We run the information counters at several airports and want a reception companion robot: a small figure on a low plinth, with a touchscreen and a microphone.
Visitors will ask it the way; it should turn to them, answer and gesture.

1. We need 20 stations a year.
2. Each may take up to 1,250 x 450 mm of counter, microphone included, and stand up to 500 mm high. The counter must not be drilled.
3. The whole station weighs no more than 18 kg, so two people can carry it.
4. The robot faces a visitor up to 80° to either side of straight ahead within a second. Its head bows 10°, looks up 15° and tilts 10° each way.
5. Two flippers wave from 65° behind hanging to 80° in front. They carry nothing.
6. Visitors will pull a flipper's tip with 50 N, push the head aside with 50 N and lean on it with 100 N. Nothing may break, and the station may not tip or slide.
7. No gap wider than 4 mm may lead inside past the moving head.
8. It must see who stands before it, hear and speak in a busy hall, and show when it is listening.
9. It takes our stock touch monitor: 23 inch, 540 x 322 x 38 mm, VESA 100, 12 V, 25 W.
10. The supply is 12 V, with 60 W in usual work. One switch on the staff side stops all movement.
11. It works indoors, is touched all day and should have a smooth, glossy look.
12. Fuses, boards and the drives that turn the body and head must be reachable from the staff side, with the robot in place.
13. This is a middle-priced product. The maker builds exhibits in small lots, has no budget for steel moulds and assembles with two fitters using hand tools.

## Design

**What a visitor's hand does to it**

Public hands set the loads, not the gestures.

- Head pushed aside: 50 N at 330 mm above the counter gives 50 · 0.33 = 16.5 N m at the counter.
- Push off the head's centre: up to 50 · 0.1025 = 5.1 N m about a head axis. No small servo holds that, so every joint needs a hard stop.
- Flipper's tip pulled: 50 N at 78 mm from the shoulder axis gives 3.9 N m, as bending or as twist.
- Leaning: 100 N straight down through the head. At the ball's edge it would put 100 · 0.1025 = 10.3 N m on a head axis.

**Choices that fix the layout**

| Question | Rejected | Chosen | Why |
|---|---|---|---|
| Footing | Robot loose in its well | Bolted to a plate under the whole plinth | An estimated 3.8 kg on an 84 mm foot radius tips at 3.8 · 9.81 · 0.084 / 0.33 = 9.5 N |
| Facing 80° | One neck joint | Body and head, 45° each | One joint twists the leads 80° and leaves flippers and lights facing elsewhere |
| Nod and tilt | Pivots in the neck, 100 mm below the head's centre | Axes crossing at the centre of a ball | The head would sweep 100 · sin 15° = 26 mm; the gap may be 4 mm |
| Turning drive | Servo in line with the spindle | Servo beside it, 1:1 gears | In line, it closes the bore that the leads need |
| Forced flipper | Slipping clutch | Servo turned back, then a stop | After a slip, the servo's encoder no longer knows the flipper's angle |

**A plinth that holds without screws**

A 4 mm aluminium base plate runs under robot and screen on 14 rubber pads. At 13.8 kg the station weighs 135 N. Pushed forward, with its weight taken at mid-depth, it resists with about 135 · 0.157 = 21 N m against 16.5. A push at the head's top makes 50 · 0.433 = 21.7 N m and could tip it, so about 2 kg of ballast must go in beside the robot: 15.8 · 9.81 · 0.157 = 24 N m. To stay put, the pads need a friction coefficient of at least 50 / 135 = 0.37. A push to the front or back needs about 0.7, with the weight taken as even along the plinth, because the robot stands near the plinth's end and the push also turns the station. The ballast eases this too.

The monitor hangs on a bent 4 mm stand by its VESA holes. A second bent strip props its lower half once the glass is against its gasket. The housing leans back 30°. Computer, inlets and switch sit in a low box behind.

**Turning body and head with one unit, used twice**

A hollow spindle runs in a hub on two 6805 bearings, 25 mm apart between centres. The body's unit stands upright and the neck's is upside down. The upper body bearing sees 50 · 245 / 25 = 490 N, against a static rating of about 2.6 kN. One outer ring is pressed in and carries the weight; the other slides, pressed by a 65 N wave washer.

The gears have module 1.5 and 30 teeth. At stall the tooth force is 1.5 / 0.0225 = 67 N. A steel finger meets hardened dowels 5° past the range.

**A gimbal inside the ball**

The head is a 205 mm ball. A milled cradle holds two servos at right angles. Beside each servo a 6804 bearing takes the thrust, so the servo only turns its fork; opposite, a 695 floats.

- Side push: one yoke arm, 40 x 3 mm, bends at 50 · 50 / 60 = 42 MPa.
- Lean: the tilt bracket reaches about 65 MPa beside its cable hole.
- Off-centre push: a 4 mm shoulder screw stops the fork at 14.5 mm radius with 5.1 / 0.0145 = 350 N. The fork meets it 3.5 mm off the cradle, so the screw bends at 350 · 3.5 / 6.3 = 195 MPa, little for class 12.9 steel.

A black band in the collar follows the ball at 2.5 mm and covers the edge of the head's opening over the whole driven travel. The slots in yoke and tilt bracket stop a forced head, play included, at 20° up, 17° down and 12° tilt; the drives go to 18°, 15° and 10°. The band's lip lies at its lowest 56.3° from straight down. With the head forced up and tilted, the edge reaches 55.5°, which leaves 102.5 · 0.014 = 1.4 mm of cover. Forced down and tilted, it reaches 57.3°, as the opening is set 2.5° back. If the head is also turned, the edge then stands 102.5 · 0.017 = 1.7 mm past the lip, and the gap is √(2.5² + 1.7²) = 3.0 mm. Stops at 23° up and 15° tilt would let the edge 5.9 mm past the band and open a gap of √(2.5² + 5.9²) = 6.4 mm.

**Flippers that give way**

Each flipper's tenon sits in an aluminium disc, clamped on an 8 mm stainless shaft in two plain bushes. Shaft head and circlip keep push and pull off the servo. Bending in the shaft is 3,900 / 47 = 83 MPa, without the notch at its head. A forced flipper turns the servo back until a groove in the disc meets a 6 mm dowel, at 3.9 / 0.014 = 280 N.

**Torque, axis by axis**

| Axis | Needs | Servo, rated / stall |
|---|---|---|
| Body turn | 0.034 kg m² · 5.2 rad/s² = 0.18 N m | 0.37 / 1.5 N m |
| Head turn | 0.0033 kg m² · 7.9 rad/s² = 0.03 N m | 0.37 / 1.5 N m |
| Nod, tilt | 0.48 kg · 9.81 · 0.01 m = 0.05 N m | 0.37 / 1.5 N m |
| Flipper | 0.095 kg · 9.81 · 0.03 m = 0.03 N m | 0.12 / 0.5 N m |

Masses and inertias are estimates. Lead stiffness and friction come on top, and for nod, tilt and flippers a few hundredths of a newton metre to accelerate.

**Making twenty a year without steel moulds**

| Pieces | Material | Process | What it asks of the shape |
|---|---|---|---|
| Head, body, belly disc, foot, flippers | PA12 | Sintered, filled, sanded, painted | Walls of 2.5 to 3 mm; bosses and lips grown in; ways out for powder |
| Carrier, shoulder brackets, speaker box, grille, liner | PA12 | Sintered, dyed or left plain | Bush and dowel holes reamed |
| Plinth cover, screen housing, rear box | ABS | Vacuum formed, routed, painted | Draft of 1 to 3°; bonded blocks for screws |
| Decks, forks, base plate, stand, prop, panels | Aluminium 5052 | Laser-cut, some bent | One thickness per piece |
| Hubs, spindles, pedestal, discs, trunnions | Aluminium 6061 | Turned, some milled | Round forms, few set-ups |
| Cradle | Aluminium 6061 | Milled | All four bearing seats in one piece |
| Shoulder shafts; servo gears, drive washers | Stainless 303; brass C360 | Turned; milled or hobbed | Close slide at the tang |
| Eyes, light windows | Acrylic | Turned; eyes polished, windows frosted | Domed fronts |

The plinth cover is 1,112 mm long, which suits formed sheet far better than a powder bed. The body splits into front and back halves, so it closes round a finished frame.

**Bought parts and leads**

Bought in are six bus servos, the computer, a gooseneck USB microphone, a camera behind one eye, a 52 mm speaker behind the belly, bearings and connectors. Four green chest lights show listening.

With all servos stalled and the voice on, the drives take 4 · 1.3 + 3.4 · 5 / 12 / 0.9 = 6.8 A, behind a 10 A fuse. A 20 A rocker at the back cuts them all. The robot's leads run under the plinth cover to one 16-pin plug in the foot, then up the body's spindle; two leads for the head pass through the neck's. Sleeves leave a 15.7 mm bore in both. Limited travel makes slip rings unnecessary. A loop with 130 mm of slack lets the robot be plugged in above its well.

**Building it and opening it again**

The plinth is built first, then the shoulder drives, the two turning units and the gimbal. Motion is tried bare. Head shells follow, then the body's front, discs and flippers, and the body's back last. Four M5 screws from below hold the robot to the plate.

For service, six screws free the body's back and expose the fuses, the three boards on the lower deck and both turning servos. The chest lights are four wired LEDs, bonded in tubes of the front half, with their resistors on the controller board. A light board would lie behind that half, which comes off only after the flippers; the wired LEDs cost some hand soldering. The collar hides the head back's two lower screws, so the body's back comes off before the head opens.

**Check against the brief**

| Need | Verdict |
|---|---|
| 20 a year, no steel moulds | Met: three simple forming moulds |
| 1,250 x 450 x 500 mm | Met: 1,114 x 393 x 433 with the microphone as set |
| No drilling | Met: rubber pads |
| 18 kg | Met by estimate, 13.8 kg, or 15.8 kg with ballast; to be weighed |
| 80° each way | Met: 90° |
| Within a second | To be tested; body 60°/s, head 90°/s |
| Bow, look up, tilt | Met: 15°, 18°, 10° |
| Flipper travel | Met: 75° back, 90° forward |
| 50 N and 100 N loads | To be tested, above all the gimbal stops' seats in the cradle; the metal pieces worked above stay under half their yield, but a lean at the ball's edge and repeated pulls on the shaft's notch are still to be worked out |
| No tipping or sliding | Not met as drawn for a push at the head's top; with ballast, to be tested; depends on the pads' grip |
| Gap past the head under 4 mm | Met by calculation: 2.5 mm, and up to 3.0 mm with the head turned and forced onto both gimbal stops; to be measured |
| See, hear, speak in a busy hall | To be tested |
| Show that it is listening | Met: four chest lights |
| Stock monitor | Met: VESA 100; 540 x 322 mm in a housing 626 x 422 inside |
| 12 V | Met: all three inlets take 12 V |
| 60 W in usual work | To be tested; monitor and computer may take 40 W |
| One stop switch | Cuts all six servos; to be tested whether head and flippers then stay still, or need brakes |
| Glossy look | Met: painted shells |
| Indoors, touched all day | To be tested, with the warmth in the screen housing |
| Two fitters with hand tools | To be tested |
| Service from the staff side | Met for fuses, the three deck boards and turning drives |
| Middle price | Not costed; hand finishing will weigh most |

Some weak spots stay open. Visitors have no stop button of their own. The joints have neither brakes nor seals. The buyer has still to be asked whether visitors need a button and how the station is cleaned. The microphone stands loose and can be carried off; it needs a tether, which isn't in the model yet. The robot's four screws are reached only from below. With the plinth's end drawn over the counter's edge, the loosened robot could fall, so three bearers raise the plinth on the counter instead: 340 mm lengths of 100 x 100 mm timber, one set for each airport, still to be drawn. They lie across beneath it, one under the screen and one on each side of the robot, and leave 100 mm for a hand and key. One fitter undoes the screws while the second holds the robot. The watchdog that drops torque when commands stop still has to be written in firmware.

Release waits for the watchdog, for the ballast, for the microphone's tether, for the buyer's answers, for what the table leaves to be tested, weighed or worked out, for the gap measured with the head forced and turned, and for a robot taken off on the bearers.

design.py (build123d, millimetres) builds the pieces and their assembly, and ends with product, the parts list, where each made piece names the folder of its shop programs. Its other words: bodies: what moves as one, the first standing still; joins: how the copies of a body hold; joints: a tree, each at 0 in the pose drawn; couples: gears, screws, belts and cables; cables: drawn only; order: each copy with the way it comes from, and how far; show: about six seconds of the product at work; yearly: how many are made in a year; spec: the ratings, loads, sizes and flows of such a product; drives: what moves each axis; tools: tool points with their payload; tolerances: datums, sizes and fits that matter, by piece. Part 1 of 4:

FILE: design.py
"""Reception guide robot on its plinth, with touchscreen and microphone."""

import functools
from math import acos, asin, atan, cos, degrees, pi, radians, sin, sqrt, tan

from build123d import *


BODY_TURN, HEAD_TURN, ARM_SWING = 13, 4, 60

# Travel; the hard stops lie OVERRUN further on, those of nod and tilt GIMBAL_OVERRUN and their slots' play, 2 in all
TURN_RANGE, NOD_UP, NOD_DOWN, TILT_RANGE, ARM_BACK, ARM_FORWARD, OVERRUN, GIMBAL_OVERRUN = 45, 18, 15, 10, 75, 90, 5, 0.8

# Holes for fasteners
CLEAR = {2: 2.4, 2.5: 2.9, 3: 3.4, 4: 4.5, 5: 5.5}
SUNK = 2.24  # head of an ISO 10642 screw over its thread
INSERT_L = {2: 3, 3: 4, 4: 6}  # heat-set inserts; their holes are d + 1 across
INSERT_ROOM = 2  # a hole is so much deeper than its insert
LEAD_IN, PRESS = 0.5, 0.02  # seats of bearings and dowels are so much under size
SEAT_FILLET = 0.2  # in a turned shoulder that a bearing, horn or fork seats on; a 6804 or 6805 allows 0.3 (ISO 582)
BOND_LINE = 0.1  # between a block and the wall that it is bonded to

# Head
HEAD_R, HEAD_Z, HEAD_WALL = 102.5, 330, 2.5
HEAD_OPENING_R, HEAD_OPENING_BACK = 58, 2.5  # turned back so many degrees, it clears the neck with nod and tilt both on their stops
HEAD_SEAM_Y, SEAM = 45, 0.2  # the head's back comes off
EYE_D, EYE_TURN, EYE_RISE, EYE_SUNK, EYE_SEAT, EYE_WINDOW_D, EYE_ROUND = 32, 25.5, 21, 0.8, 97.5, 26, 0.6
SMILE_W, SMILE_END_Z, SMILE_LOW_Z, SMILE_STROKE, SMILE_END_D, SMILE_SUNK = 36, 11.5, 3, 3.8, 2.8, 1
HEAD_SCREWS, BULKHEAD_Y, BULKHEAD_T = [(-66, 37), (0, 64), (66, 37)], -26, 5  # x, z
HEAD_BACK_SCREWS = [(-80, -14), (0, 81), (80, -14)]  # x, z
CARRIER_SQUARE, CARRIER_T, CAMERA_LEAD_GRIP = 30, 5, (10, 47)
CAMERA_AT, CAMERA_W, CAMERA_PITCH, CAMERA_T = 78, 32, 27, 1.6  # behind one eye

# Body
BODY_ROWS = [(45, 45), (85, 62), (112, 98), (121, 148), (112, 188), (99, 226), (106, 265), (115, 305), (114, 360)]  # radius, height
BODY_WALL, BODY_OPENING_R = 3, 53
RIM_Z, RIM_SLOPE, RIM_T, RIM_DEPTH, RIM_ROUND = 311, 20, 7, 20, 3.2
BELLY_Z, BELLY_D, BELLY_GAP, BELLY_HOLE_D, BELLY_PITCH, BELLY_ROUND = 153, 110, 0.6, 24, 32, 0.8
BELLY_SEAT_Y, BELLY_SCREW_R, CLOTH_D, CLOTH_T, CLOTH_SUNK = -98, 46, 28, 0.5, 2.6
GRILLE_D, GRILLE_FLANGE_T, GRILLE_GAP, GRILLE_T, GRILLE_HOLE_D, GRILLE_PITCH, DUCT_W, DUCT_WALL = 104, 2, 0.3, 3, 4, 5, 25, 2.5  # behind the cloth
BELLY_RING_Y, BELLY_RING_BORE = BELLY_SEAT_Y + GRILLE_FLANGE_T, 72  # the body's ring that carries grille and belly disc
LIGHT_Z, LIGHT_PITCH, LIGHT_D, LIGHT_T, LIGHT_DOME = 235, 17, 8, 3, 0.6
LIGHT_XS = [(k - 1.5) * LIGHT_PITCH for k in range(4)]
LED_D, LED_L, LED_FLANGE_D, LED_FLANGE_T, LED_SEAT_Y = 5, 7.6, 5.8, 1, -83  # in a tube behind each light window; the flange is bonded on the tube's end
LIP_T, LIP_W, LIP_ROOT, LIP_PLAY, LIP_ZS = 2, 3, 5, 0.3, (60, 262)  # the front half's lip inside the seam
PEGS, PEG_D, PEG_L, PEG_SLOT = (110, 298), 3, 5, (3.4, 5)  # x, z; in upright slots they line the skins up at the collar
SEAM_SCREW_X, SEAM_SCREW_ZS, SEAM_SCREW_HOLE = 80, (90, 245), 3.8  # from behind, with room for the halves' unlike shrinkage
BOSS_D, BOSS_L, WEB_T, WELL_D, WELL_FLOOR = 10, 12, 5, 7, 5  # screw bosses and wells of the shells
LINER_R, LINER_WALL, LINER_TOP, LINER_BOTTOM, LINER_UNDER_RIM = 105, 2, 278, 260, 7
LINER_BRIM_Z, LINER_BRIM_R, LEDGE_R, LEDGE_T = 271, 99, 92, 3  # the brim is bonded on a ledge of the body
FOOT_R, FOOT_NECK_R, FOOT_KNEE, FOOT_SLOPE, FOOT_ROUND, FOOT_COVE = 84, 50, 12, 32, 9, 20
FOOT_TOP, FOOT_WALL, FOOT_GAP, FOOT_BOSS_H = 56, 2.5, 0.5, 27
BASE_SOCKET_Y, BASE_SOCKET_Z, NICHE_W, HOOD_W, HOOD_TOP = 63, 16, 76, 32, 29.5  # in the back of the foot

# Shoulders and flippers; along a shoulder's axis, 0 lies on the body's skin
SHOULDER_R, SHOULDER_Z, SHOULDER_FORWARD, SHOULDER_RISE, SHOULDER_HOLE_D = 102, 205, 30, 20, 40
FLIPPER_L, FLIPPER_W, FLIPPER_T, FLIPPER_TOP, FLIPPER_OUT, FLIPPER_WALL = 107, 51, 24, 27, 23.5, 2.5
FLIPPER_FULL, FLIPPER_NARROWS, FLIPPER_THINS, FLIPPER_TOE, FLIPPER_TWIST = 2.3, 0.14, 0.55, 11, 9
DISC_D, DISC_FACE, DISC_ROUND = 38, 0, 1
DISC_BACK, DISC_FLOOR, DISC_PLAY = -13.5, -7.5, 0.05
LUG_W, LUG_L, EAR_T, EAR_R, EAR_AT, EAR_SLOPE, EAR_BLEND, EAR_SINK_D = 14, 28, 4, 4, (10, 4.5), 45, 3.5, 6.3
TENON, TENON_L, TENON_CORNER, TENON_PLAY, TENON_BORE, POWDER_HOLE_D = (12, 26), 7, 3.5, 0.05, 8, 6  # the lug goes on into the disc
SHAFT_D, SHAFT_HEAD_D, SHAFT_HEAD_L, SHAFT_FLAT, SHAFT_FLAT_CORNER, SHAFT_END = 8, 17.5, 3.5, 6.5, 3.5, -10
TANG_T, TANG_PLAY, TANG_PILOT_L, TANG_SLOT_L = 3, 0.02, 1.2, 10.5
CLIP_T, GROOVE_D, GROOVE_W, GROOVE_EDGE = 0.8, 7.6, 0.9, 1  # DIN 471 circlip
ARM_STOP_R, ARM_STOP_D, ARM_STOP_L, ARM_STOP_OUT, ARM_STOP_PRESS, ARM_STOP_PLAY, ARM_GROOVE_DEPTH = 14, 6, 24, 4.5, 0.05, 0.3, 4  # a dowel in the bracket, a groove in the disc
WASHER_D, WASHER_T = 16, 3.5  # on the horn, drives the shaft's tang
BUSH_OD, BUSH_L, BUSH_FLANGE_D, BUSH_FLANGE_T = 10, 7.5, 15, 1
BRACKET_FACE, BRACKET_T, BRACKET_WALL, BRACKET_W, BRACKET_EAR_T = -15, 27, 15, 24, 5
PLUG_ROOM_W, PLUG_ROOM_RS, DISC_ROOM_R = 44, (36, 60), 90  # in the neck deck, for a servo's plug and its way out, and for the disc
BRACKET_EAR_R, BRACKET_PITCH = 74, (34, 18)  # of its four screws

# Bus servos: case width, length, depth; axis from the near end; horn; tapped holes
SERVO = dict(w=28.5, l=46.5, h=34, nose=11.25, horn_d=20.5, horn_h=2, horn_pcd=16, m=2.5, tap=6, front=[(x, y) for x in (-11, 11) for y in (-8, 32)], side=[(y, z) for y in (4, 28) for z in (-11, -23)])
ARM_SERVO = dict(w=20, l=34, h=23, nose=9.5, horn_d=16, horn_h=3, horn_pcd=12, m=2, tap=5, front=[(x, y) for x in (-8, 8) for y in (-7.5, 22.5)], side=[])
HORN_TAP, HORN_SUNK, HORN_PILOT_D = 5, 3, 8

# Turning unit of body and neck; z runs from the deck's outer face toward the gears
DECK_T, LOWER_DECK_Z, DECK_R, DECK_FRONT, POST_L, POST_W = 3, 110, 94, -85, 77, 10  # the decks pass the waist
NECK_DECK_TOP = LOWER_DECK_Z + POST_L + 2 * DECK_T
FRONT_POST, REAR_POST, POST_TAP, POST_HOLE_PITCH = (56, -62), (46, 66), 10, 36
BEARING_D, BEARING_OD, BEARING_W, RING_D = 25, 37, 7, 28.5  # 6805; RING_D bears on its inner ring
WAVE_OD, WAVE_ID, WAVE_T, WAVE_ROOM, WAVE_BITE = 36.6, 31, 0.4, 1.7, 0.2  # wave washer, 3 high when free
HUB_D, HUB_L, HUB_BORE, HUB_PILOT_D, HUB_FLANGE_D, HUB_FLANGE_T, HUB_PCD = 45, 32, 34, 43, 64, 10, 55
SPINDLE_FACE, SPINDLE_END, SPINDLE_BORE, SPINDLE_FLAT, SPINDLE_FLAT_Z = -84, 21, 18, 11, 2.5
FLANGE_D, FLANGE_T, FLANGE_PCD, PILOT_D, PILOT_H = 54, 6, 42, 26, 2
THREAD_PITCH, RELIEF_D, RELIEF_W, NUT_AF, NUT_H = 1.5, 22.8, 3, 30, 3.5  # M25 x 1.5
MODULE, TEETH, BACKLASH, GEAR_Z, GEAR_W, GEAR_RECESS_D, GEAR_RECESS = 1.5, 30, 0.1, 6, 8, 34, 6
GEAR_TOP, GEAR_OD, CENTRES = GEAR_Z + GEAR_W, MODULE * (TEETH + 2), MODULE * TEETH
FINGER_T, FINGER_W, FINGER_L, FINGER_RING_D, STOP_D, STOP_L = 2, 12, 32, 34, 5, 30
FINGER_PIN_AT, FINGER_PIN_D, FINGER_PIN_L = (0, -16.5), 4, 10
STOP_ANGLE = TURN_RANGE + OVERRUN + round(degrees(asin((FINGER_W + STOP_D) / HUB_PCD)))
PEDESTAL_D, PEDESTAL_PCD, PEDESTAL_FOOT, PEDESTAL_OD, PEDESTAL_ID, PEDESTAL_TOP_T, GATE_W, GATE_H = 94, 80, 8, 62, 54, 5, 22, 15
FOOT_SCREW_ANGLES, PEDESTAL_DOWEL_ANGLES, PEDESTAL_DOWEL_OUT = (0, 180, 270), (22.5, 247.5), 3  # the dowels fit the plate one way only
SERVO_CABLE_HOLE, ARM_CABLE_HOLE, LIGHT_CABLE_HOLE, SLEEVE_D, SLEEVE_WALL = (33, 51), (66, 8), (38, -70), 17.7, 1
GROMMET_HOLE, GROMMET_BORE, GROMMET_OD = 19, 16, 21  # the widest plug, 12.8 across its corners, passes on its lead
P_CLIP_W, P_CLIP_T, LEAD_CLIP_D, STANDOFF_AT, STANDOFF_L, STANDOFF_AF, STANDOFF_TAP = 10, 1.2, 6, (29, 22), 30, 7, 10

# Gimbal, about the head's centre
FORK_T, FORK_W, FORK_BEND, TILT_DEPTH = 3, 40, 4, 28
IDLER_ARM, HORN_ARM = 51.5, 60.5  # from the centre to the inner faces of a fork's arms
YOKE_DEPTH = HEAD_Z - (NECK_DECK_TOP - SPINDLE_FACE) - FORK_T
CRADLE_T, CRADLE_WING, CRADLE_HOLE_D, CRADLE_HOLE_AT, CRADLE_FLOOR, CRADLE_SERVO_FACE = 5, 33, 36, (-10, -10), -SERVO["w"] / 2, 46
IDLER_LUG_FACE, IDLER_LUG_W, IDLER_LUG_T, IDLER_LUG_TOP = 49.5, 22, 16, 10
IDLER_D, IDLER_OD, IDLER_W, IDLER_SEAT_D, IDLER_ROOM_D = 5, 13, 4, 12.99, 10  # 695
TRUNNION_D, TRUNNION_OD, TRUNNION_W, TRUNNION_RING_D, TRUNNION_SHOULDER_D = 20, 32, 7, 23, 29  # 6804; the last two bear on its inner and its outer ring
TRUNNION_FLANGE_T, TRUNNION_SHORT, RETAINER_T, RETAINER_PITCH, RETAINER_TAP = 2, 0.2, 1.5, 30, 7
HORN_LUG_FACE, HORN_LUG_W, HORN_LUG_T = CRADLE_SERVO_FACE + SERVO["horn_h"] + TRUNNION_FLANGE_T + TRUNNION_W, 38, 8.5
PIN_FLANGE_D, PIN_FLANGE_T, PIN_PILOT_D, PIN_PILOT_L, PIN_L, PIN_PITCH = 21, 2, 7, 4, 10, 16  # its shoulder stands 1 off the 695, which floats
DOWEL_D, DOWEL_L = 3, 10  # clocks a spindle's flange
GIMBAL_STOP_D, GIMBAL_STOP_L, GIMBAL_STOP_THREAD_L, GIMBAL_STOP_HEAD = 4, 10, 7, (7, 3)  # a shoulder screw with an M3 thread
GIMBAL_STOP_SEAT_D, GIMBAL_STOP_SUNK, GIMBAL_STOP_TAP, SLOT_R, SLOT_W = 4.05, 4, 9.5, 14.5, 4.6

# Speaker and boards
SPEAKER_FLANGE_T = 0.8
BAFFLE_D, BAFFLE_RIM_T, FOAM_T, FOAM_SQUEEZED = 84, 3.5, 5, 3.5  # a foam ring on the baffle's rim seals against the body's ring
BOX_FRONT = BELLY_RING_Y + BODY_WALL + FOAM_SQUEEZED
BOX_W, BOX_BACK, BOX_TOP, BOX_WALL, BOX_BAFFLE, BOX_EAR, BOX_EAR_T = 66, -35, 185, 2.5, 7, (39, -58), 5
BOARD_T, BOARD_CORNER, BOARD_HOLE, BOARD_MARGIN, SPACER_L = 1.6, 2, 3.2, 4, 5
BOARDS = {"Power": (52, 64), "Controller": (52, 38), "Amplifier": (52, 27)}
BOARD_AT = {"Power": (-60, 4), "Controller": (60, -13), "Amplifier": (60, 22)}
SUPPLY_PIN_PITCH, SUPPLY_PIN_HOLE = 3.96, 1.7  # JST VH
SOCKET_SIZES = {  # with their plugs; each voltage and signal has a kind of its own, so no lead fits a socket that would harm it
    "Supply socket": (8, 8.5, 15), "Bus socket": (10, 4, 9), "Audio socket": (4.5, 3.5, 6), "Speaker socket": (7.4, 5.8, 10),  # JST VH, EH, ZH and XH
    "Two-pin socket": (6, 4.5, 8), "Three-pin socket": (8, 4.5, 8), "Four-pin socket": (10, 4.5, 8), "Five-pin socket": (12, 4.5, 8),  # JST PH
}
SOCKETS = {  # kind, x, y, turn
    "Power": {"J1": ("Supply socket", 19, 14, 90), "J2": ("Bus socket", 11.5, 27.5, 0), "J3": ("Bus socket", 0, 27.5, 0), "J4": ("Bus socket", -11.5, 27.5, 0), "J5": ("Three-pin socket", -11.5, -27.5, 0), "J6": ("Three-pin socket", 0, -27.5, 0), "J7": ("Bus socket", 11.5, -27.5, 0), "J8": ("Two-pin socket", 21, -17, 90)},
    "Controller": {"J1": ("Bus socket", -14, -14.5, 0), "J2": ("Four-pin socket", -13, 14, 180), "J3": ("Five-pin socket", 14, -14, 0)},
    "Amplifier": {"J1": ("Two-pin socket", -14, -8.5, 0), "J2": ("Audio socket", -14, 8.5, 0), "J3": ("Speaker socket", 14, -8.5, 0)},
}

# Plinth
PLATE_T, PLATE_PROUD, PLINTH_H, PLINTH_R, PLINTH_LEFT, PLINTH_CORNER = 4, 1, 34, 176, -936, 22
PAD_D, PAD_T, PAD_Y, PAD_XS, MIDDLE_PADS = 30, 1, 157, (-890, -680, -470, -200, 0), [(-600, -20), (-170, 0), (0, 0), (157, 0)]  # they grip the counter
PLATE_TOP = PAD_T + PLATE_T
PLINTH_EDGE, PLINTH_DRAFT, PLINTH_WALL, WELL_R, CUT_OUT_GAP = 5, 3, 3.3, 106, 2
MAT_RS, MAT_T, MAT_DOT_D, MAT_DOT_RS, MAT_DOTS = (85, 108), 1, 2, (89, 95, 101), 96  # on the well's floor; its dimples are pierced
PATCH_AT, PATCH_PITCH, PIERCE_D = (-178, -98), 10, 3.5
COVER_POST_D, POCKET_FLOOR, COVER_POSTS = 14, 2.5, [(-250, -150), (-250, 150), (-90, -150), (-90, 150), (105, -105), (105, 105)]
COVER_PROPS = [(-250, -50), (-240, 90), (-122, -55), (-122, 55), (0, -125), (35, 125), (125, 0)]  # posts without a screw
SKIRT_BLOCK_XS, SKIRT_BLOCK_Y = (-820, -600, -380), 80  # they hold the cover's narrow rails round the screen
PLATE_WINDOWS = [(-800, -75, 170, 130), (-400, -80, 170, 120), (-510, 95, 260, 80), (-740, 73, 100, 80), (-180, -95, 80, 80)]  # x, y, length, width

# Screen housing and rear box; the housing's x, y lie in its face, about the window's middle
SCREEN_X, SCREEN_FOOT_Y, SCREEN_RISE, SCREEN_LEAN = -600, -160, 207, 30
FACE_W, FACE_H, FACE_CORNER, FACE_EDGE, HOUSING_DEPTH, HOUSING_WALL, HOUSING_DRAFT, BACK_Y = 632, 428, 22, 6, 57, 3, 1, -6
WINDOW_W, WINDOW_H, CORNER_HOLE, CORNER_PITCH, ROUTER_R = 512, 290, (284, 179), 10, 2
MONITOR_W, MONITOR_H, MONITOR_T, MONITOR_FRONT, GLASS_T, VESA, VESA_TAP = 540, 322, 38, -6.5, 3, 100, 10
GASKET_W, GASKET_T, GASKET_BACK = 6, 5, 2  # foam behind the window's edge, squeezed to 3.5
STAND_T, STAND_W, STAND_BEND, STAND_TOP, STAND_FOOT, STAND_SCREWS = 4, 170, 6, 65, 95, (130, 50)
STAND_WINDOW, STAND_WINDOW_Y = (70, 170, 15), -50
PROP_T, PROP_W, PROP_TOP, PROP_END, PROP_SLOT = 3, 116, -30, -64, 8
PANEL_T, PANEL_GAP, PANEL_PASS_D, BLOCK, BLOCK_L = 1.5, 0.7, 34, 12, 30
PANEL_BLOCK_YS, PANEL_BLOCK_Z, HOUSING_BLOCK_YS = (160, 40), 140, (-72, -25)  # on the slope, on the upright and on the plate
REAR_W, REAR_BACK_Y, REAR_TOP, REAR_CORNER, REAR_EDGE, REAR_WALL, REAR_DRAFT = 638, 152, 76, 10, 5, 2.5, 3
LID_W, LID_D, LID_LEDGE, LID_CORNER, KNOB_AT, KNOB_D, KNOB_H = 610, 130, 20, 6, (294, 52), 16, 7
VENT_L, VENT_W, VENT_PITCH = 50, 5, (70, 18)
COMPUTER, COMPUTER_AT, COMPUTER_FLANGE, COMPUTER_PITCH = (150, 104, 42), (-740, 73), (174, 80, 2), (164, 60)
HARNESS_CLIP_D, HARNESS_CLIP_AT = 10, (-340, 35)  # under the lid
SOCKET_Z, DRIVE_INLET_X, SOCKET_XS, SOCKET_HOLE, SWITCH_X = 54, -560, (-590, -620), 12.2, -520
PASS_X, PASS_Z, PASS_NOTCH, HARNESS_NOTCH, HARNESS_NOTCH_Y = -500, 26, (36, 39), (22, 16), -25  # the rear box's notches, wide and high

# Microphone
MIC_AT, MIC_TURN, MIC_D, MIC_H, MIC_PLATE_T, MIC_HOLE_D, MIC_SCREW_R = (-180, -119), 222, 110, 31, 2, 24, 43
MIC_COLLAR, MIC_NECK_D, MIC_STRAIGHT, MIC_BEND_R, MIC_BEND = (19, 12, 65), 8.5, 71, 112, 71
MIC_HEAD_L, MIC_HEAD_D, MIC_SLOTS, MIC_SEAM_Z, MIC_RIBS, MIC_RIB = 58, 29, 16, 27, 56, 0.3

# Supply inlet, from its data sheet
INLET_PIN = 2.45  # centre pin
INLET_MOUTH = 6.3  # opening for the plug
INLET_FLANGE = 13.8  # flange diameter
INLET_FLANGE_H = 2  # flange height
INLET_NECK = 12  # major diameter of the neck's thread
INLET_FLATS = 11  # across the neck's two flats
INLET_LEN = 14  # neck length behind the panel's front
INLET_DEEP = 10  # depth that the plug enters
INLET_PANEL = 2  # panel thickness as drawn
INLET_NUT = 14  # nut, across flats
INLET_NUT_H = 4.3  # nut height
INLET_TAGS = [[0, 0], [0, -4], [0, 4]]  # solder tags, as [x, y]: centre pin, sleeve, switch
INLET_TAG = [2.2, 0.4, 4.5]  # tag: width, thickness, length

# Drive inlet GX20, from its data sheet
GX_RING = 2  # pins on the circle
GX_MID = 0  # pins in the middle, 0 or 1
GX_PC = 11  # pins' circle
GX_PIND = 2.5  # pin diameter
GX_THREAD = 20  # thread, pitch 1 mm
GX_FRONT = 13  # from the panel's back to the front end
GX_FLANGE = 24  # flange diameter
GX_FT = 2.5  # flange thickness
GX_REAR = 20  # diameter behind the flange
GX_BACK = 8.5  # from the panel's back to the insert's end
GX_CUP = 5  # length of the solder cups
GX_L = 26.5  # length overall
GX_INSIDE = 17  # bore for the plug
GX_NUT = 23  # nut across flats
GX_NUTT = 2  # nut thickness

# Base connector, push-pull size 2B, from its data sheet
BASE_THREAD, BASE_FLATS, BASE_DEEP = 15, 13.5, 22  # the socket's thread, across its flats, length behind the flange
BASE_FLANGE, BASE_FLANGE_T, BASE_NUT, BASE_NUT_H = 18, 1.8, 17, 2
PLUG_D, PLUG_L, PLUG_NOSE_D, PLUG_NOSE_L = 15, 29.5, 12, 12
ELBOW_W, ELBOW_L = 16.5, 34  # the plug's knee, and its leg from the axis

# Drive switch, from its data sheet
SWITCH_HOLE = 20  # hole in the panel
SWITCH_BEZEL = 23  # bezel's diameter
SWITCH_LIP = 2  # bezel's height above the panel
SWITCH_PANEL_MIN = 0.8  # thinnest panel
SWITCH_PANEL_MAX = 2.5  # thickest panel
SWITCH_DEPTH = 14  # body behind the panel's front, without terminals
SWITCH_BALL = 16.6  # rocker's diameter
SWITCH_TIP = 10  # rocker's tilt to either side
SWITCH_TABS = [(0, -3.5), (0, 3.5)]  # terminals' places
SWITCH_TAB = 4.8  # terminals' width
SWITCH_TAB_T = 0.8  # terminals' thickness
SWITCH_TAB_L = 8  # terminals' length

# Speaker, from its data sheet
SPEAKER_W = 52  # frame's width, both ways
SPEAKER_DEEP = 32  # depth behind the flange
SPEAKER_CUT = 48  # cut-out
SPEAKER_PITCH = 42  # between the screw holes, both ways
SPEAKER_HOLE = 3.4  # screw hole
SPEAKER_TRAY = 18  # basket depth
SPEAKER_MAG = 40  # magnet diameter
SPEAKER_MAG_T = 8  # magnet thickness
SPEAKER_MAG_ID = 20  # magnet's hole
SPEAKER_PLATE = 3  # thickness of each steel plate at the magnet

UP, DOWN = (Align.CENTER, Align.CENTER, Align.MIN), (Align.CENTER, Align.CENTER, Align.MAX)
FAR = 2000


# ---------------------------------------------------------------- places

def facing(at, way):
    """The place at a point whose z points the given way."""
    return Plane(origin=at, z_dir=way).location


def polar(radius, angle):
    return radius * cos(radians(angle)), radius * sin(radians(angle))


def circle_of(diameter, count=4, start=45):
    return [polar(diameter / 2, start + 360 * k / count) for k in range(count)]


def corners(dx, dy, at=(0, 0)):
    return [(at[0] + i * dx / 2, at[1] + j * dy / 2) for i in (-1, 1) for j in (-1, 1)]


def pair(x, y):
    return [(-x, y), (x, y)]


@functools.cache
def body_line():
    return Edge.make_spline([Vector(*row) for row in BODY_ROWS])


def on_belly(x, z):
    """The place on the front of the body's skin, with z along its normal."""
    t = body_line().param_at_point(body_line().find_intersection_points(Axis((0, z, 0), (1, 0, 0)))[0])
    r, along = body_line().position_at(t).X, body_line().tangent_at(t)
    y = -sqrt(r * r - x * x)
    return facing((x, y, z), (along.Y * x / r, along.Y * y / r, -along.X))


def gaze(side):
    """At the head's centre, with z toward an eye."""
    return Rot(0, 0, side * EYE_TURN) * Rot(90 - EYE_RISE, 0, 0)


def shoulder(side):
    """On the body's skin, with z out along the shoulder's axis and y up."""
    return Rot(0, 0, side * (90 - SHOULDER_FORWARD)) * Pos(0, -SHOULDER_R, SHOULDER_Z) * Rot(90 - SHOULDER_RISE, 0, 0)


def board_holes(name):
    length, width = BOARDS[name]
    return pair(length / 2 - BOARD_MARGIN, 0) if width < 40 else corners(length - 2 * BOARD_MARGIN, width - 2 * BOARD_MARGIN)


BELLY_HOLES = [(0, 0), *circle_of(2 * BELLY_PITCH, start=0)]
BELLY_SCREWS = [(x, BELLY_Z + z) for x, z in circle_of(2 * BELLY_SCREW_R)]
SEAM_SCREWS = [point for z in SEAM_SCREW_ZS for point in pair(SEAM_SCREW_X, z)]
POST_MIDDLE = LOWER_DECK_Z + DECK_T + POST_L / 2
LOWER_GROMMETS, NECK_GROMMETS = [(-SERVO_CABLE_HOLE[0], SERVO_CABLE_HOLE[1])], [SERVO_CABLE_HOLE, *pair(*ARM_CABLE_HOLE), (-LIGHT_CABLE_HOLE[0], LIGHT_CABLE_HOLE[1])]  # the neck deck lies upside down
POSTS = pair(*FRONT_POST) + pair(*REAR_POST)
STOPS = [polar(HUB_PCD / 2, -90 + side * STOP_ANGLE) for side in (-1, 1)]
SERVO_HOLES = [(x, CENTRES + y) for x, y in SERVO["front"]]
FOOT_SCREWS, PEDESTAL_DOWELS = ([polar(PEDESTAL_PCD / 2, angle) for angle in angles] for angles in (FOOT_SCREW_ANGLES, PEDESTAL_DOWEL_ANGLES))
BASE_SOCKET = Pos(0, BASE_SOCKET_Y, BASE_SOCKET_Z) * Rot(-90, 0, 0)
BOARD_SCREWS = [(at[0] + x, at[1] + y) for name, at in BOARD_AT.items() for x, y in board_holes(name)]
BRACKET_HOLES = corners(*BRACKET_PITCH, (0, -BRACKET_EAR_R))
BRACKET_SCREWS = [tuple((Rot(0, 0, side * (90 - SHOULDER_FORWARD)) * Pos(*hole)).position)[:2] for side in (-1, 1) for hole in BRACKET_HOLES]
PEDESTAL_H = LOWER_DECK_Z + SPINDLE_FACE - PLATE_TOP
ARM_SERVO_FACE = BRACKET_FACE - BRACKET_T

# The nod servo's horn points to +x, the tilt servo's to +y; the idlers lie opposite.
NOD_SERVO = Plane((CRADLE_SERVO_FACE, 0, 0), x_dir=(0, 0, 1), z_dir=(1, 0, 0)).location
TILT_SERVO = Plane((0, CRADLE_SERVO_FACE, 0), x_dir=(0, 0, -1), z_dir=(0, 1, 0)).location
HORN_LUGS = [servo * Pos(0, 0, HORN_LUG_FACE - CRADLE_SERVO_FACE) for servo in (NOD_SERVO, TILT_SERVO)]
IDLERS = [Plane((-IDLER_LUG_FACE, 0, 0), x_dir=(0, -1, 0), z_dir=(-1, 0, 0)).location, Plane((0, -IDLER_LUG_FACE, 0), x_dir=(1, 0, 0), z_dir=(0, -1, 0)).location]
CRADLE_SCREWS = [(CRADLE_SERVO_FACE + z, -y) for y, z in SERVO["side"]] + [(-y, CRADLE_SERVO_FACE + z) for y, z in SERVO["side"]]
RETAINER_HOLES = corners(RETAINER_PITCH, RETAINER_PITCH)

SCREEN = Pos(SCREEN_X, SCREEN_FOOT_Y, PLINTH_H) * Rot(90 - SCREEN_LEAN, 0, 0) * Pos(0, SCREEN_RISE, 0)
REAR_D = REAR_BACK_Y - BACK_Y
REAR = Pos(SCREEN_X, BACK_Y + REAR_D / 2, PLATE_TOP)
REAR_H = REAR_TOP - PLATE_TOP
MONITOR_BACK = MONITOR_FRONT - MONITOR_T


def behind_face(depth, z):
    """The y at which a plane so far behind the housing's face passes the height z."""
    return SCREEN_FOOT_Y + (z - PLINTH_H) * tan(radians(SCREEN_LEAN)) + depth / cos(radians(SCREEN_LEAN))


def inside_housing(place):
    """Half the housing's inner width at a place."""
    return FACE_W / 2 - HOUSING_WALL - (SCREEN.inverse() * place).position.Z * tan(radians(HOUSING_DRAFT))


def on_housing_wall(place):
    """The two blocks that lie along the housing's sides, for a place in its middle."""
    half = min(inside_housing(place * Pos(0, 0, z)) for z in (0, -BLOCK)) - BOND_LINE
    splay = degrees(atan(inside_housing(place * Pos(0, 1)) - inside_housing(place)))
    return [place * Pos(side * (half - BLOCK / 2), 0, 0) * Rot(0, 0, -side * splay) for side in (-1, 1)]


def on_skirt(x, y, heading):
    """A bevelled block on the plate, against the inner face of a wall that passes x, y; heading points at the wall."""
    return Pos(x, y, PLATE_TOP) * Rot(0, 0, heading) * Pos(-BOND_LINE - BLOCK / 2, 0) * Rot(180, 0, 0)


# A block's z points out of its insert.
PANEL_BLOCKS = [block for place in (*[SCREEN * Pos(0, y, PANEL_T - HOUSING_DEPTH) * Rot(180, 0, 0) for y in PANEL_BLOCK_YS], Pos(SCREEN_X, BACK_Y - PANEL_T, PANEL_BLOCK_Z) * Rot(-90, 0, 0)) for block in on_housing_wall(place)]
HOUSING_BLOCKS = [block for y in HOUSING_BLOCK_YS for block in on_housing_wall(Pos(SCREEN_X, y, PLATE_TOP) * Rot(180, 0, 0))]
LID_BLOCKS = [REAR * Pos(x, y, REAR_H - REAR_WALL) for x, y in pair(*KNOB_AT)]
REAR_BLOCKS = [on_skirt(x, y, 0 if x > SCREEN_X else 180) for x, y in corners(REAR_W - 2 * REAR_WALL, 106, tuple(REAR.position)[:2])]
SKIRT_BLOCKS = [on_skirt(x, side * (PLINTH_R - PLINTH_WALL), side * 90) for x in SKIRT_BLOCK_XS for side in (-1, 1)] + [on_skirt(PLINTH_LEFT + PLINTH_WALL, side * SKIRT_BLOCK_Y, 180) for side in (-1, 1)]
PLATE_BLOCKS = HOUSING_BLOCKS + SKIRT_BLOCKS + REAR_BLOCKS
STAND_HEEL = behind_face(-MONITOR_BACK, PLATE_TOP)
STAND_HOLES = corners(*STAND_SCREWS, (SCREEN_X, STAND_HEEL + STAND_FOOT - STAND_SCREWS[1] / 2 - 12))
PLATE_M4 = [(block.position.X, block.position.Y) for block in PLATE_BLOCKS] + COVER_POSTS + [HARNESS_CLIP_AT]
PLATE_HOLES = {4: PLATE_M4 + STAND_HOLES, 5: circle_of(PEDESTAL_PCD)}
COMPUTER_SCREWS = corners(*COMPUTER_PITCH, COMPUTER_AT)
PADS = [(x, side * PAD_Y) for x in PAD_XS for side in (-1, 1)] + MIDDLE_PADS
CORNER_HOLES = [(i * (CORNER_HOLE[0] - a * CORNER_PITCH), j * (CORNER_HOLE[1] - b * CORNER_PITCH)) for i in (-1, 1) for j in (-1, 1) for a, b in ((3, 0), (2, 0), (1, 0), (0, 0), (0, 1), (0, 2), (0, 3))]
PATCH_HOLES = [(PATCH_AT[0] + x * PATCH_PITCH, PATCH_AT[1] + y * PATCH_PITCH) for x in (-1.5, -0.5, 0.5, 1.5) for y in (-1.5, -0.5, 0.5, 1.5) if abs(x * y) < 2]
CUT_OUT = (REAR_W + 2 * CUT_OUT_GAP, REAR_BACK_Y - SCREEN_FOOT_Y + 3 * CUT_OUT_GAP)
CUT_OUT_AT = (SCREEN_X, REAR_BACK_Y + CUT_OUT_GAP - CUT_OUT[1] / 2)
*INLETS, DRIVE_INLET, SWITCH_SEAT = [Pos(x, REAR_BACK_Y, PLATE_TOP) * Rot(REAR_DRAFT - 90, 0, 0) * Pos(0, PLATE_TOP - SOCKET_Z, INLET_PANEL - REAR_WALL) for x in (*SOCKET_XS, DRIVE_INLET_X, SWITCH_X)]
REAR_HOLES = [(INLETS, SOCKET_HOLE, 16), ([DRIVE_INLET], GX_THREAD + 0.5, 28), ([SWITCH_SEAT], SWITCH_HOLE, 25)]  # places, hole, spot face
SCREEN_PASS = facing((PASS_X, BACK_Y, PASS_Z), (0, -1, 0))
REAR_NOTCHES = [(Pos(REAR_W / 2, HARNESS_NOTCH_Y), *HARNESS_NOTCH), (Pos(PASS_X - SCREEN_X, -REAR_D / 2) * Rot(0, 0, -90), *PASS_NOTCH)]  # x points out through the wall


# ---------------------------------------------------------------- shared shapes

def turned(points):
    """A solid of revolution about z, from (diameter, z) corners."""
    with BuildPart(mode=Mode.PRIVATE) as part:
        with BuildSketch(Plane.XZ):
            with BuildLine():
                Polyline(*[(d / 2, z) for d, z in points], close=True)
            make_face()
        revolve(axis=Axis.Z)
    return part.part


def rods(places, diameter, length):
    """Cylinders that run from each place along its -z: bosses, or holes."""
    return [place * Solid.make_cylinder(diameter / 2, length, Plane.XY.offset(-length)) for place in places]


def insert_holes(places, d):
    return rods(places, d + 1, INSERT_L[d] + INSERT_ROOM)


def across(points, y, way=1):
    """Places at (x, z) points of a plane y, with z toward the back (1) or the front (-1)."""
    return [facing((x, y, z), (0, way, 0)) for x, z in points]


def ball(radius):
    """Its poles lie at the front and at the back."""
    return Solid.make_sphere(radius, Plane.XZ)


@functools.cache
def vase(depth):
    """All that lies deeper than depth under the body's skin."""
    line, steps = body_line(), [k / 24 for k in range(25)]
    with BuildPart(mode=Mode.PRIVATE) as part:
        with BuildSketch(Plane.XZ):
            with BuildLine():
                skin = Spline(*[line @ t + (line % t).rotate(Axis.Z, 90) * depth for t in steps])
                Polyline(skin @ 1, (0, (skin @ 1).Y), (0, (skin @ 0).Y), skin @ 0)
            make_face()
        revolve(axis=Axis.Z)
    return part.part


def tub(outline, height, draft, edge, inset=0):
    """A formed tray as a solid, standing on z = 0; with inset, the room inside it."""
    with BuildPart(mode=Mode.PRIVATE) as part:
        extrude(outline(inset), amount=height - inset, taper=draft)
        fillet(part.faces().sort_by(Axis.Z)[-1].edges(), edge - inset)
    return part.part


# ---------------------------------------------------------------- head

def smile(grow=0):
    """The smile's outline, in x and z."""
    end, stroke = SMILE_END_D / 2 + grow, SMILE_STROKE / 2 + grow
    with BuildSketch(Plane.XZ, mode=Mode.PRIVATE) as outline:
        middle = Edge.make_three_point_arc((-SMILE_W / 2, SMILE_END_Z), (0, SMILE_LOW_Z), (SMILE_W / 2, SMILE_END_Z))
        (a, along_a), (b, along_b) = [(middle @ t, (middle % t) * end) for t in (0, 1)]
        up_a, up_b = along_a.rotate(Axis.Z, 90), along_b.rotate(Axis.Z, 90)
        with BuildLine():
            ThreePointArc(a + up_a, (0, SMILE_LOW_Z + stroke), b + up_b)
            ThreePointArc(b + up_b, b + along_b, b - up_b)
            ThreePointArc(b - up_b, (0, SMILE_LOW_Z - stroke), a - up_a)
            ThreePointArc(a - up_a, a - along_a, a + up_a)
        make_face()
    return outline.sketch


def head_skin():
    with BuildPart(mode=Mode.PRIVATE) as skin:
        add(ball(HEAD_R))
        add(ball(HEAD_R - HEAD_WALL), mode=Mode.SUBTRACT)
        Cone(2 * HEAD_OPENING_R, 0, 2 * sqrt(HEAD_R**2 - HEAD_OPENING_R**2), rotation=(HEAD_OPENING_BACK, 0, 0), align=DOWN, mode=Mode.SUBTRACT)
    return skin.part


def make_head_shell():
    eyes = [gaze(side) for side in (-1, 1)]
    inner_r = HEAD_R - HEAD_WALL
    with BuildPart() as fittings:
        add(rods(across(HEAD_SCREWS, BULKHEAD_Y), BOSS_D, HEAD_R))
        add(rods(across(HEAD_BACK_SCREWS, HEAD_SEAM_Y), BOSS_D, BOSS_L))
        for screws, y, length in ((HEAD_SCREWS, BULKHEAD_Y, 60), (HEAD_BACK_SCREWS, HEAD_SEAM_Y, BOSS_L)):  # webs to the wall
            with Locations(*[Plane((x, y - length / 2, z), x_dir=(0, 1, 0), z_dir=(x, 0, z)) for x, z in screws]):
                Box(length, WEB_T, 40, align=UP)
        add(rods([eye * Pos(0, 0, HEAD_R) for eye in eyes], EYE_D + 5, HEAD_R - EYE_SEAT + 2))
        add(ball(HEAD_R - 1), mode=Mode.INTERSECT)
    with BuildPart() as lip:  # centres the head's back
        lip_r = sqrt(inner_r**2 - (HEAD_SEAM_Y + 3) ** 2) - 0.4
        add(turned([(2 * lip_r, 3), (2 * lip_r, 0), (2 * lip_r + 5, 0), (2 * lip_r + 8, -4), (2 * lip_r - 3, -4), (2 * lip_r - 3, 3)]).moved(facing((0, HEAD_SEAM_Y, 0), (0, 1, 0))))
        add(rods(across(HEAD_BACK_SCREWS, HEAD_SEAM_Y, -1), BOSS_D + 4, 5), mode=Mode.SUBTRACT)
        split(bisect_by=Plane.XY.offset(-60))
    with BuildPart() as shell:
        add(head_skin())
        split(bisect_by=Plane.XZ.offset(-HEAD_SEAM_Y))
        add(fittings.part)
        add(lip.part)
        add(rods([eye * Pos(0, 0, HEAD_R + 1) for eye in eyes], EYE_D, HEAD_R + 1 - EYE_SEAT), mode=Mode.SUBTRACT)
        fillet(shell.edges(Select.LAST).filter_by(lambda edge: all((edge @ t).length > HEAD_R - 0.01 for t in (0, 0.5, 1)) and (edge @ 0.5).Y < 0 and edge.length < pi * EYE_D + 1), EYE_ROUND)
        add(rods([eye * Pos(0, 0, HEAD_R) for eye in eyes], EYE_WINDOW_D, 10), mode=Mode.SUBTRACT)
        extrude(smile(), amount=HEAD_R + 1, dir=(0, -1, 0), mode=Mode.SUBTRACT)
        add(insert_holes(across(HEAD_SCREWS, BULKHEAD_Y) + across(HEAD_BACK_SCREWS, HEAD_SEAM_Y), 3), mode=Mode.SUBTRACT)
    return shell.part


def make_head_back():
    """Closes the ball behind"""
    with BuildPart() as bosses:
        add(rods(across(HEAD_BACK_SCREWS, HEAD_SEAM_Y, -1), BOSS_D + 1, HEAD_R))
        add(ball(HEAD_R - 1), mode=Mode.INTERSECT)
    with BuildPart() as back:
        add(head_skin())
        split(bisect_by=Plane.XZ.offset(-HEAD_SEAM_Y - SEAM), keep=Keep.BOTTOM)
        add(bosses.part)
        add(rods(across(HEAD_BACK_SCREWS, HEAD_SEAM_Y + WELL_FLOOR, -1), WELL_D, HEAD_R), mode=Mode.SUBTRACT)
        add(rods(across(HEAD_BACK_SCREWS, HEAD_SEAM_Y, -1), CLEAR[3], WELL_FLOOR), mode=Mode.SUBTRACT)
    return back.part


def lens(diameter, height, dome_r):
    """A round pane with a domed front."""
    with BuildPart() as pane:
        Cylinder(diameter / 2, height + 1, align=UP)
        with Locations((0, 0, height - dome_r)):
            Sphere(dome_r, mode=Mode.INTERSECT)
    return pane.part


PANE_PLAY = 0.5  # room for the glue
EYE_LENS = (EYE_D - PANE_PLAY, HEAD_R - EYE_SUNK - EYE_SEAT, HEAD_R - EYE_SUNK)
LIGHT_LENS = (LIGHT_D - PANE_PLAY, LIGHT_T + LIGHT_DOME, 12)


EYE_BACK_R = sqrt(EYE_SEAT**2 + (EYE_WINDOW_D / 2) ** 2)


def make_eye():
    """Inside its flat seat the back is hollowed about the dome's centre, so that the camera looks through an even wall."""
    with BuildPart() as eye:
        add(lens(*EYE_LENS))
        with Locations((0, 0, -EYE_SEAT)):
            Sphere(EYE_BACK_R, mode=Mode.SUBTRACT)
    return eye.part


def make_smile_backing():
    with BuildPart() as tongue:
        extrude(smile(-0.3), amount=HEAD_R, dir=(0, -1, 0))
        add(ball(HEAD_R - SMILE_SUNK), mode=Mode.INTERSECT)
    with BuildPart() as backing:
        extrude(smile(4), amount=HEAD_R, dir=(0, -1, 0))  # bonded inside the face
        add(ball(HEAD_R - HEAD_WALL - 0.1), mode=Mode.INTERSECT)
        add(tongue.part)
        add(ball(HEAD_R - HEAD_WALL - 2), mode=Mode.SUBTRACT)
    return backing.part


CAMERA = gaze(1) * Pos(0, 0, CAMERA_AT)
CAMERA_SCREWS = [CAMERA * Pos(x, y) for x, y in corners(CAMERA_PITCH, CAMERA_PITCH)]


def make_head_carrier():
    """Joins the tilt bracket to the head shell, and holds the camera"""
    floor, side, rib_x = TILT_DEPTH + FORK_T, FORK_W / 2 + 2, CAMERA.position.X
    with BuildPart() as carrier:
        with BuildSketch(Plane.XZ.offset(-BULKHEAD_Y - BULKHEAD_T)) as bulkhead:
            reach, top = HEAD_SCREWS[2][0] + 7, HEAD_SCREWS[1][1] + 7
            Polygon((-reach, floor), (reach, floor), (reach, floor + 11), (6, top), (-6, top), (-reach, floor + 11), align=None)
            fillet(bulkhead.vertices(), 4)
            with Locations(*HEAD_SCREWS):
                Circle(CLEAR[3] / 2, mode=Mode.SUBTRACT)
            with Locations((0, CAMERA_LEAD_GRIP[1])):  # the camera's plug passes the hole, and its lead is pressed into the slot, which grips it
                Circle(6, mode=Mode.SUBTRACT)
                SlotCenterToCenter(2 * CAMERA_LEAD_GRIP[0], 3.2, mode=Mode.SUBTRACT)
        extrude(amount=BULKHEAD_T)
        with BuildSketch(Plane.XY.offset(floor)):
            with Locations((0, (BULKHEAD_Y + side) / 2)):
                Rectangle(2 * side + 4, side - BULKHEAD_Y)
            with Locations(*corners(CARRIER_SQUARE, CARRIER_SQUARE)):
                Circle(CLEAR[3] / 2, mode=Mode.SUBTRACT)
            Circle(GROMMET_OD / 2 + 1, mode=Mode.SUBTRACT)
        extrude(amount=CARRIER_T)
        with BuildSketch(Plane.YZ.offset(side - 1), Plane.YZ.offset(-side - 2)):  # gussets
            Polygon((BULKHEAD_Y, floor), (side, floor), (side, floor + CARRIER_T), (BULKHEAD_Y, floor + 30), align=None)
        extrude(amount=3)
        with BuildPart(mode=Mode.PRIVATE) as stalk:
            with Locations((rib_x, BULKHEAD_Y, floor)):
                Box(10, 50, 10, align=(Align.CENTER, Align.MAX, Align.MIN))
            split(bisect_by=Plane(CAMERA).offset(-5), keep=Keep.BOTTOM)
        add(stalk.part)
        with BuildSketch(Plane(CAMERA).offset(-7)):
            RectangleRounded(CAMERA_W + 2, CAMERA_W + 2, 3)
        extrude(amount=3)
        add(rods(CAMERA_SCREWS, 6.5, 5))
        add(insert_holes(CAMERA_SCREWS, 2), mode=Mode.SUBTRACT)
    return carrier.part


# ---------------------------------------------------------------- gimbal

def fork(depth, stop_angles):
    """A U of sheet below the x axis. Its +x arm is screwed through a trunnion to a horn; its -x arm takes an idler pin, and has the stop's slot."""
    outer = HORN_ARM + FORK_T
    with BuildPart() as part:
        with BuildSketch(Plane.XZ) as section:
            Polygon((-IDLER_ARM - FORK_T, FORK_W), (-IDLER_ARM - FORK_T, -depth - FORK_T), (outer, -depth - FORK_T), (outer, FORK_W), (HORN_ARM, FORK_W), (HORN_ARM, -depth), (-IDLER_ARM, -depth), (-IDLER_ARM, FORK_W), align=None)
            outside, inside = section.vertices().group_by(Axis.Y)[:2]
            fillet(outside, FORK_BEND + FORK_T)
            fillet([section.vertices().sort_by_distance(corner)[0] for corner in inside], FORK_BEND)
        extrude(amount=FORK_W / 2, both=True)
        with BuildSketch(Plane.YZ):  # the arms end round
            with Locations((0, FORK_W)):
                Rectangle(2 * FORK_W, 2 * FORK_W)
            Circle(FORK_W / 2, mode=Mode.SUBTRACT)
            Circle(PIN_PILOT_D / 2)
        extrude(amount=outer, both=True, mode=Mode.SUBTRACT)
        with BuildSketch(Plane.YZ):
            with Locations(*circle_of(SERVO["horn_pcd"])):
                Circle(CLEAR[2] / 2)
        extrude(amount=outer, mode=Mode.SUBTRACT)
        with BuildSketch(Plane.YZ):
            with Locations(*pair(PIN_PITCH / 2, 0)):
                Circle(2.5 / 2)
            SlotArc(Edge.make_circle(SLOT_R, start_angle=stop_angles[0], end_angle=stop_angles[1]), SLOT_W)
        extrude(amount=-outer, mode=Mode.SUBTRACT)
    return part.part


YOKE_STOPS = (270 - NOD_UP - GIMBAL_OVERRUN, 270 + NOD_DOWN + GIMBAL_OVERRUN)
TILT_STOPS = (90 - TILT_RANGE - GIMBAL_OVERRUN, 90 + TILT_RANGE + GIMBAL_OVERRUN)


def make_yoke():
    with BuildPart() as yoke:
        add(fork(YOKE_DEPTH, YOKE_STOPS))
        with BuildSketch(Plane.XY.offset(-YOKE_DEPTH)):
            Circle((PILOT_D + 0.3) / 2)
            with Locations(*circle_of(FLANGE_PCD)):
                Circle(CLEAR[4] / 2)
            with Locations((-FLANGE_PCD / 2, 0)):
                Circle((DOWEL_D + 0.4) / 2)
        extrude(amount=-FORK_T, mode=Mode.SUBTRACT)
    return yoke.part

def make_tilt_bracket():
    with BuildPart() as bracket:
        add(fork(TILT_DEPTH, TILT_STOPS))
        with BuildSketch(Plane.XY.offset(-TILT_DEPTH)):
            Circle(GROMMET_HOLE / 2)
            with Locations(*corners(CARRIER_SQUARE, CARRIER_SQUARE)):
                Circle(3 / 2)
        extrude(amount=-FORK_T, mode=Mode.SUBTRACT)
    return bracket.part


CRADLE_SIDE = [(IDLER_LUG_W / 2 * side, -IDLER_LUG_FACE) for side in (-1, 1)] + [(CRADLE_SERVO_FACE, -CRADLE_WING)] + [(HORN_LUG_FACE, HORN_LUG_W / 2 * side) for side in (-1, 1)]
CRADLE_OUTLINE = CRADLE_SIDE + [(y, x) for x, y in reversed(CRADLE_SIDE)]
CRADLE_STOPS = [idler * Pos(0, -SLOT_R, -GIMBAL_STOP_SUNK) for idler in IDLERS]
RETAINER_SCREWS = [lug * Pos(*hole) for lug in HORN_LUGS for hole in RETAINER_HOLES]
HORN_BORE_L = HORN_LUG_T + 0.5


def bearing_seat(outside, seat_d, width, shoulder_d, length):
    """A seat with its lead-in, and the bore behind its shoulder."""
    return turned([(0, 0), (outside + 0.6, 0), (seat_d, -0.3), (seat_d, -width), (shoulder_d, -width), (shoulder_d, -length), (0, -length)])


def make_cradle():
    """Each axis runs in two of its lugs: a 6804 beside the servo is held both ways, and a 695 opposite floats. The servos only turn the forks."""
    with BuildPart() as cradle:
        with BuildSketch(Plane.XY.offset(CRADLE_FLOOR)):
            Polygon(*CRADLE_OUTLINE, align=None)
            with Locations(CRADLE_HOLE_AT):
                Circle(CRADLE_HOLE_D / 2, mode=Mode.SUBTRACT)
            with Locations(*CRADLE_SCREWS):
                Circle(CLEAR[2.5] / 2, mode=Mode.SUBTRACT)
        extrude(amount=-CRADLE_T)
        for middle, thickness, width, top in ((IDLER_LUG_T / 2 - IDLER_LUG_FACE, IDLER_LUG_T, IDLER_LUG_W, IDLER_LUG_TOP), (HORN_LUG_FACE - HORN_LUG_T / 2, HORN_LUG_T, HORN_LUG_W, HORN_LUG_W / 2)):
            with BuildSketch(Plane.XY.offset(CRADLE_FLOOR)):
                with PolarLocations(middle, 2, angular_range=180):
                    Rectangle(thickness, width)
            extrude(amount=top - CRADLE_FLOOR)
        add([idler * bearing_seat(IDLER_OD, IDLER_SEAT_D, IDLER_W, IDLER_ROOM_D, IDLER_LUG_T) for idler in IDLERS], mode=Mode.SUBTRACT)
        add([lug * bearing_seat(TRUNNION_OD, TRUNNION_OD - PRESS, TRUNNION_W, TRUNNION_SHOULDER_D, HORN_BORE_L) for lug in HORN_LUGS], mode=Mode.SUBTRACT)
        add(rods([stop * Pos(0, 0, GIMBAL_STOP_SUNK) for stop in CRADLE_STOPS], GIMBAL_STOP_SEAT_D, GIMBAL_STOP_SUNK), mode=Mode.SUBTRACT)
        add(rods(CRADLE_STOPS, 3, GIMBAL_STOP_TAP) + rods(RETAINER_SCREWS, 2.5, RETAINER_TAP), mode=Mode.SUBTRACT)
    return cradle.part


TRUNNION_SPACER_L, TRUNNION_SPACER_BORE = HORN_ARM - HORN_LUG_FACE, TRUNNION_D + 0.1
TRUNNION_L = TRUNNION_FLANGE_T + TRUNNION_W + TRUNNION_SPACER_L - TRUNNION_SHORT
TRUNNION_PROFILE = [(TRUNNION_D - 2 * LEAD_IN, TRUNNION_L), (TRUNNION_D, TRUNNION_L - LEAD_IN), (TRUNNION_D, TRUNNION_FLANGE_T), (TRUNNION_RING_D, TRUNNION_FLANGE_T)]


def make_trunnion():
    """The horn screws clamp arm, spacer, inner ring and its flange to the horn. A setting pin in its bore centres the arm meanwhile."""
    with BuildPart() as trunnion:
        add(turned([(PIN_PILOT_D, TRUNNION_L), *TRUNNION_PROFILE, (TRUNNION_RING_D, 0), (PIN_PILOT_D, 0)]))
        with Locations(*circle_of(SERVO["horn_pcd"])):
            Hole(CLEAR[2] / 2)
    return trunnion.part


def make_trunnion_spacer():
    with BuildPart() as spacer:
        Cylinder(TRUNNION_RING_D / 2, TRUNNION_SPACER_L, align=UP)
        Hole(TRUNNION_SPACER_BORE / 2)
    return spacer.part


def make_bearing_retainer():
    """Holds a 6804's outer ring against its shoulder."""
    with BuildPart() as retainer:
        with BuildSketch():
            RectangleRounded(HORN_LUG_W, HORN_LUG_W, (HORN_LUG_W - RETAINER_PITCH) / 2)
            Circle(TRUNNION_SHOULDER_D / 2, mode=Mode.SUBTRACT)
            with Locations(*RETAINER_HOLES):
                Circle(CLEAR[2.5] / 2, mode=Mode.SUBTRACT)
        extrude(amount=RETAINER_T)
    return retainer.part


PIN_PROFILE = [(IDLER_D - 0.62, -PIN_L), (IDLER_D - 0.02, 0.3 - PIN_L), (IDLER_D - 0.02, -PIN_PILOT_L), (PIN_PILOT_D - 0.64, -PIN_PILOT_L), (PIN_PILOT_D - 0.04, 0.3 - PIN_PILOT_L), (PIN_PILOT_D - 0.04, 0), (PIN_FLANGE_D, 0), (PIN_FLANGE_D, PIN_FLANGE_T)]


def make_idler_pin():
    with BuildPart() as pin:
        add(turned([(0, -PIN_L), *PIN_PROFILE, (0, PIN_FLANGE_T)]))
        with Locations(*pair(PIN_PITCH / 2, 0)):
            Hole(CLEAR[2.5] / 2)
    return pin.part


# ---------------------------------------------------------------- body

RIM = Plane(Pos(0, 0, RIM_Z) * Rot(RIM_SLOPE, 0, 0))
LIGHTS = [on_belly(x, LIGHT_Z) for x in LIGHT_XS]
CLOTHS = [on_belly(x, BELLY_Z + z) * Pos(0, 0, -CLOTH_SUNK) for x, z in BELLY_HOLES]
LED_SEATS = across([(x, LIGHT_Z) for x in LIGHT_XS], LED_SEAT_Y)
FRONT_SEATS = across(corners(2 * FRONT_POST[0], POST_HOLE_PITCH, (0, POST_MIDDLE)), FRONT_POST[1] - POST_W / 2)
BACK_SEATS = across(SEAM_SCREWS, 0) + across(pair(REAR_POST[0], POST_MIDDLE), REAR_POST[1] + POST_W / 2)
FRONT_HALF, BACK_HALF = Plane.XZ.offset(SEAM / 2), Plane.ZX.offset(SEAM / 2)


@functools.cache
def body_skin():
    """The whole vase, with its thick collar."""
    with BuildPart(mode=Mode.PRIVATE) as ledge:  # for the liner
        with BuildSketch(Plane.XY.offset(LINER_BRIM_Z - LINER_WALL)):
            Circle(2 * LEDGE_R)
            Circle(LEDGE_R, mode=Mode.SUBTRACT)
        extrude(amount=-LEDGE_T)
        add(vase(1), mode=Mode.INTERSECT)
    with BuildPart(mode=Mode.PRIVATE) as room:
        add(vase(BODY_WALL))
        split(bisect_by=RIM.offset(-RIM_DEPTH), keep=Keep.BOTTOM)
    with BuildPart(mode=Mode.PRIVATE) as skin:
        add(vase(0))
        split(bisect_by=RIM, keep=Keep.BOTTOM)
        add(vase(RIM_T), mode=Mode.SUBTRACT)
        fillet(skin.faces().filter_by(RIM).edges(), RIM_ROUND)
        add(room.part, mode=Mode.SUBTRACT)
        add(ledge.part)
        Cylinder(BODY_OPENING_R, LOWER_DECK_Z, align=UP, mode=Mode.SUBTRACT)
    return skin.part
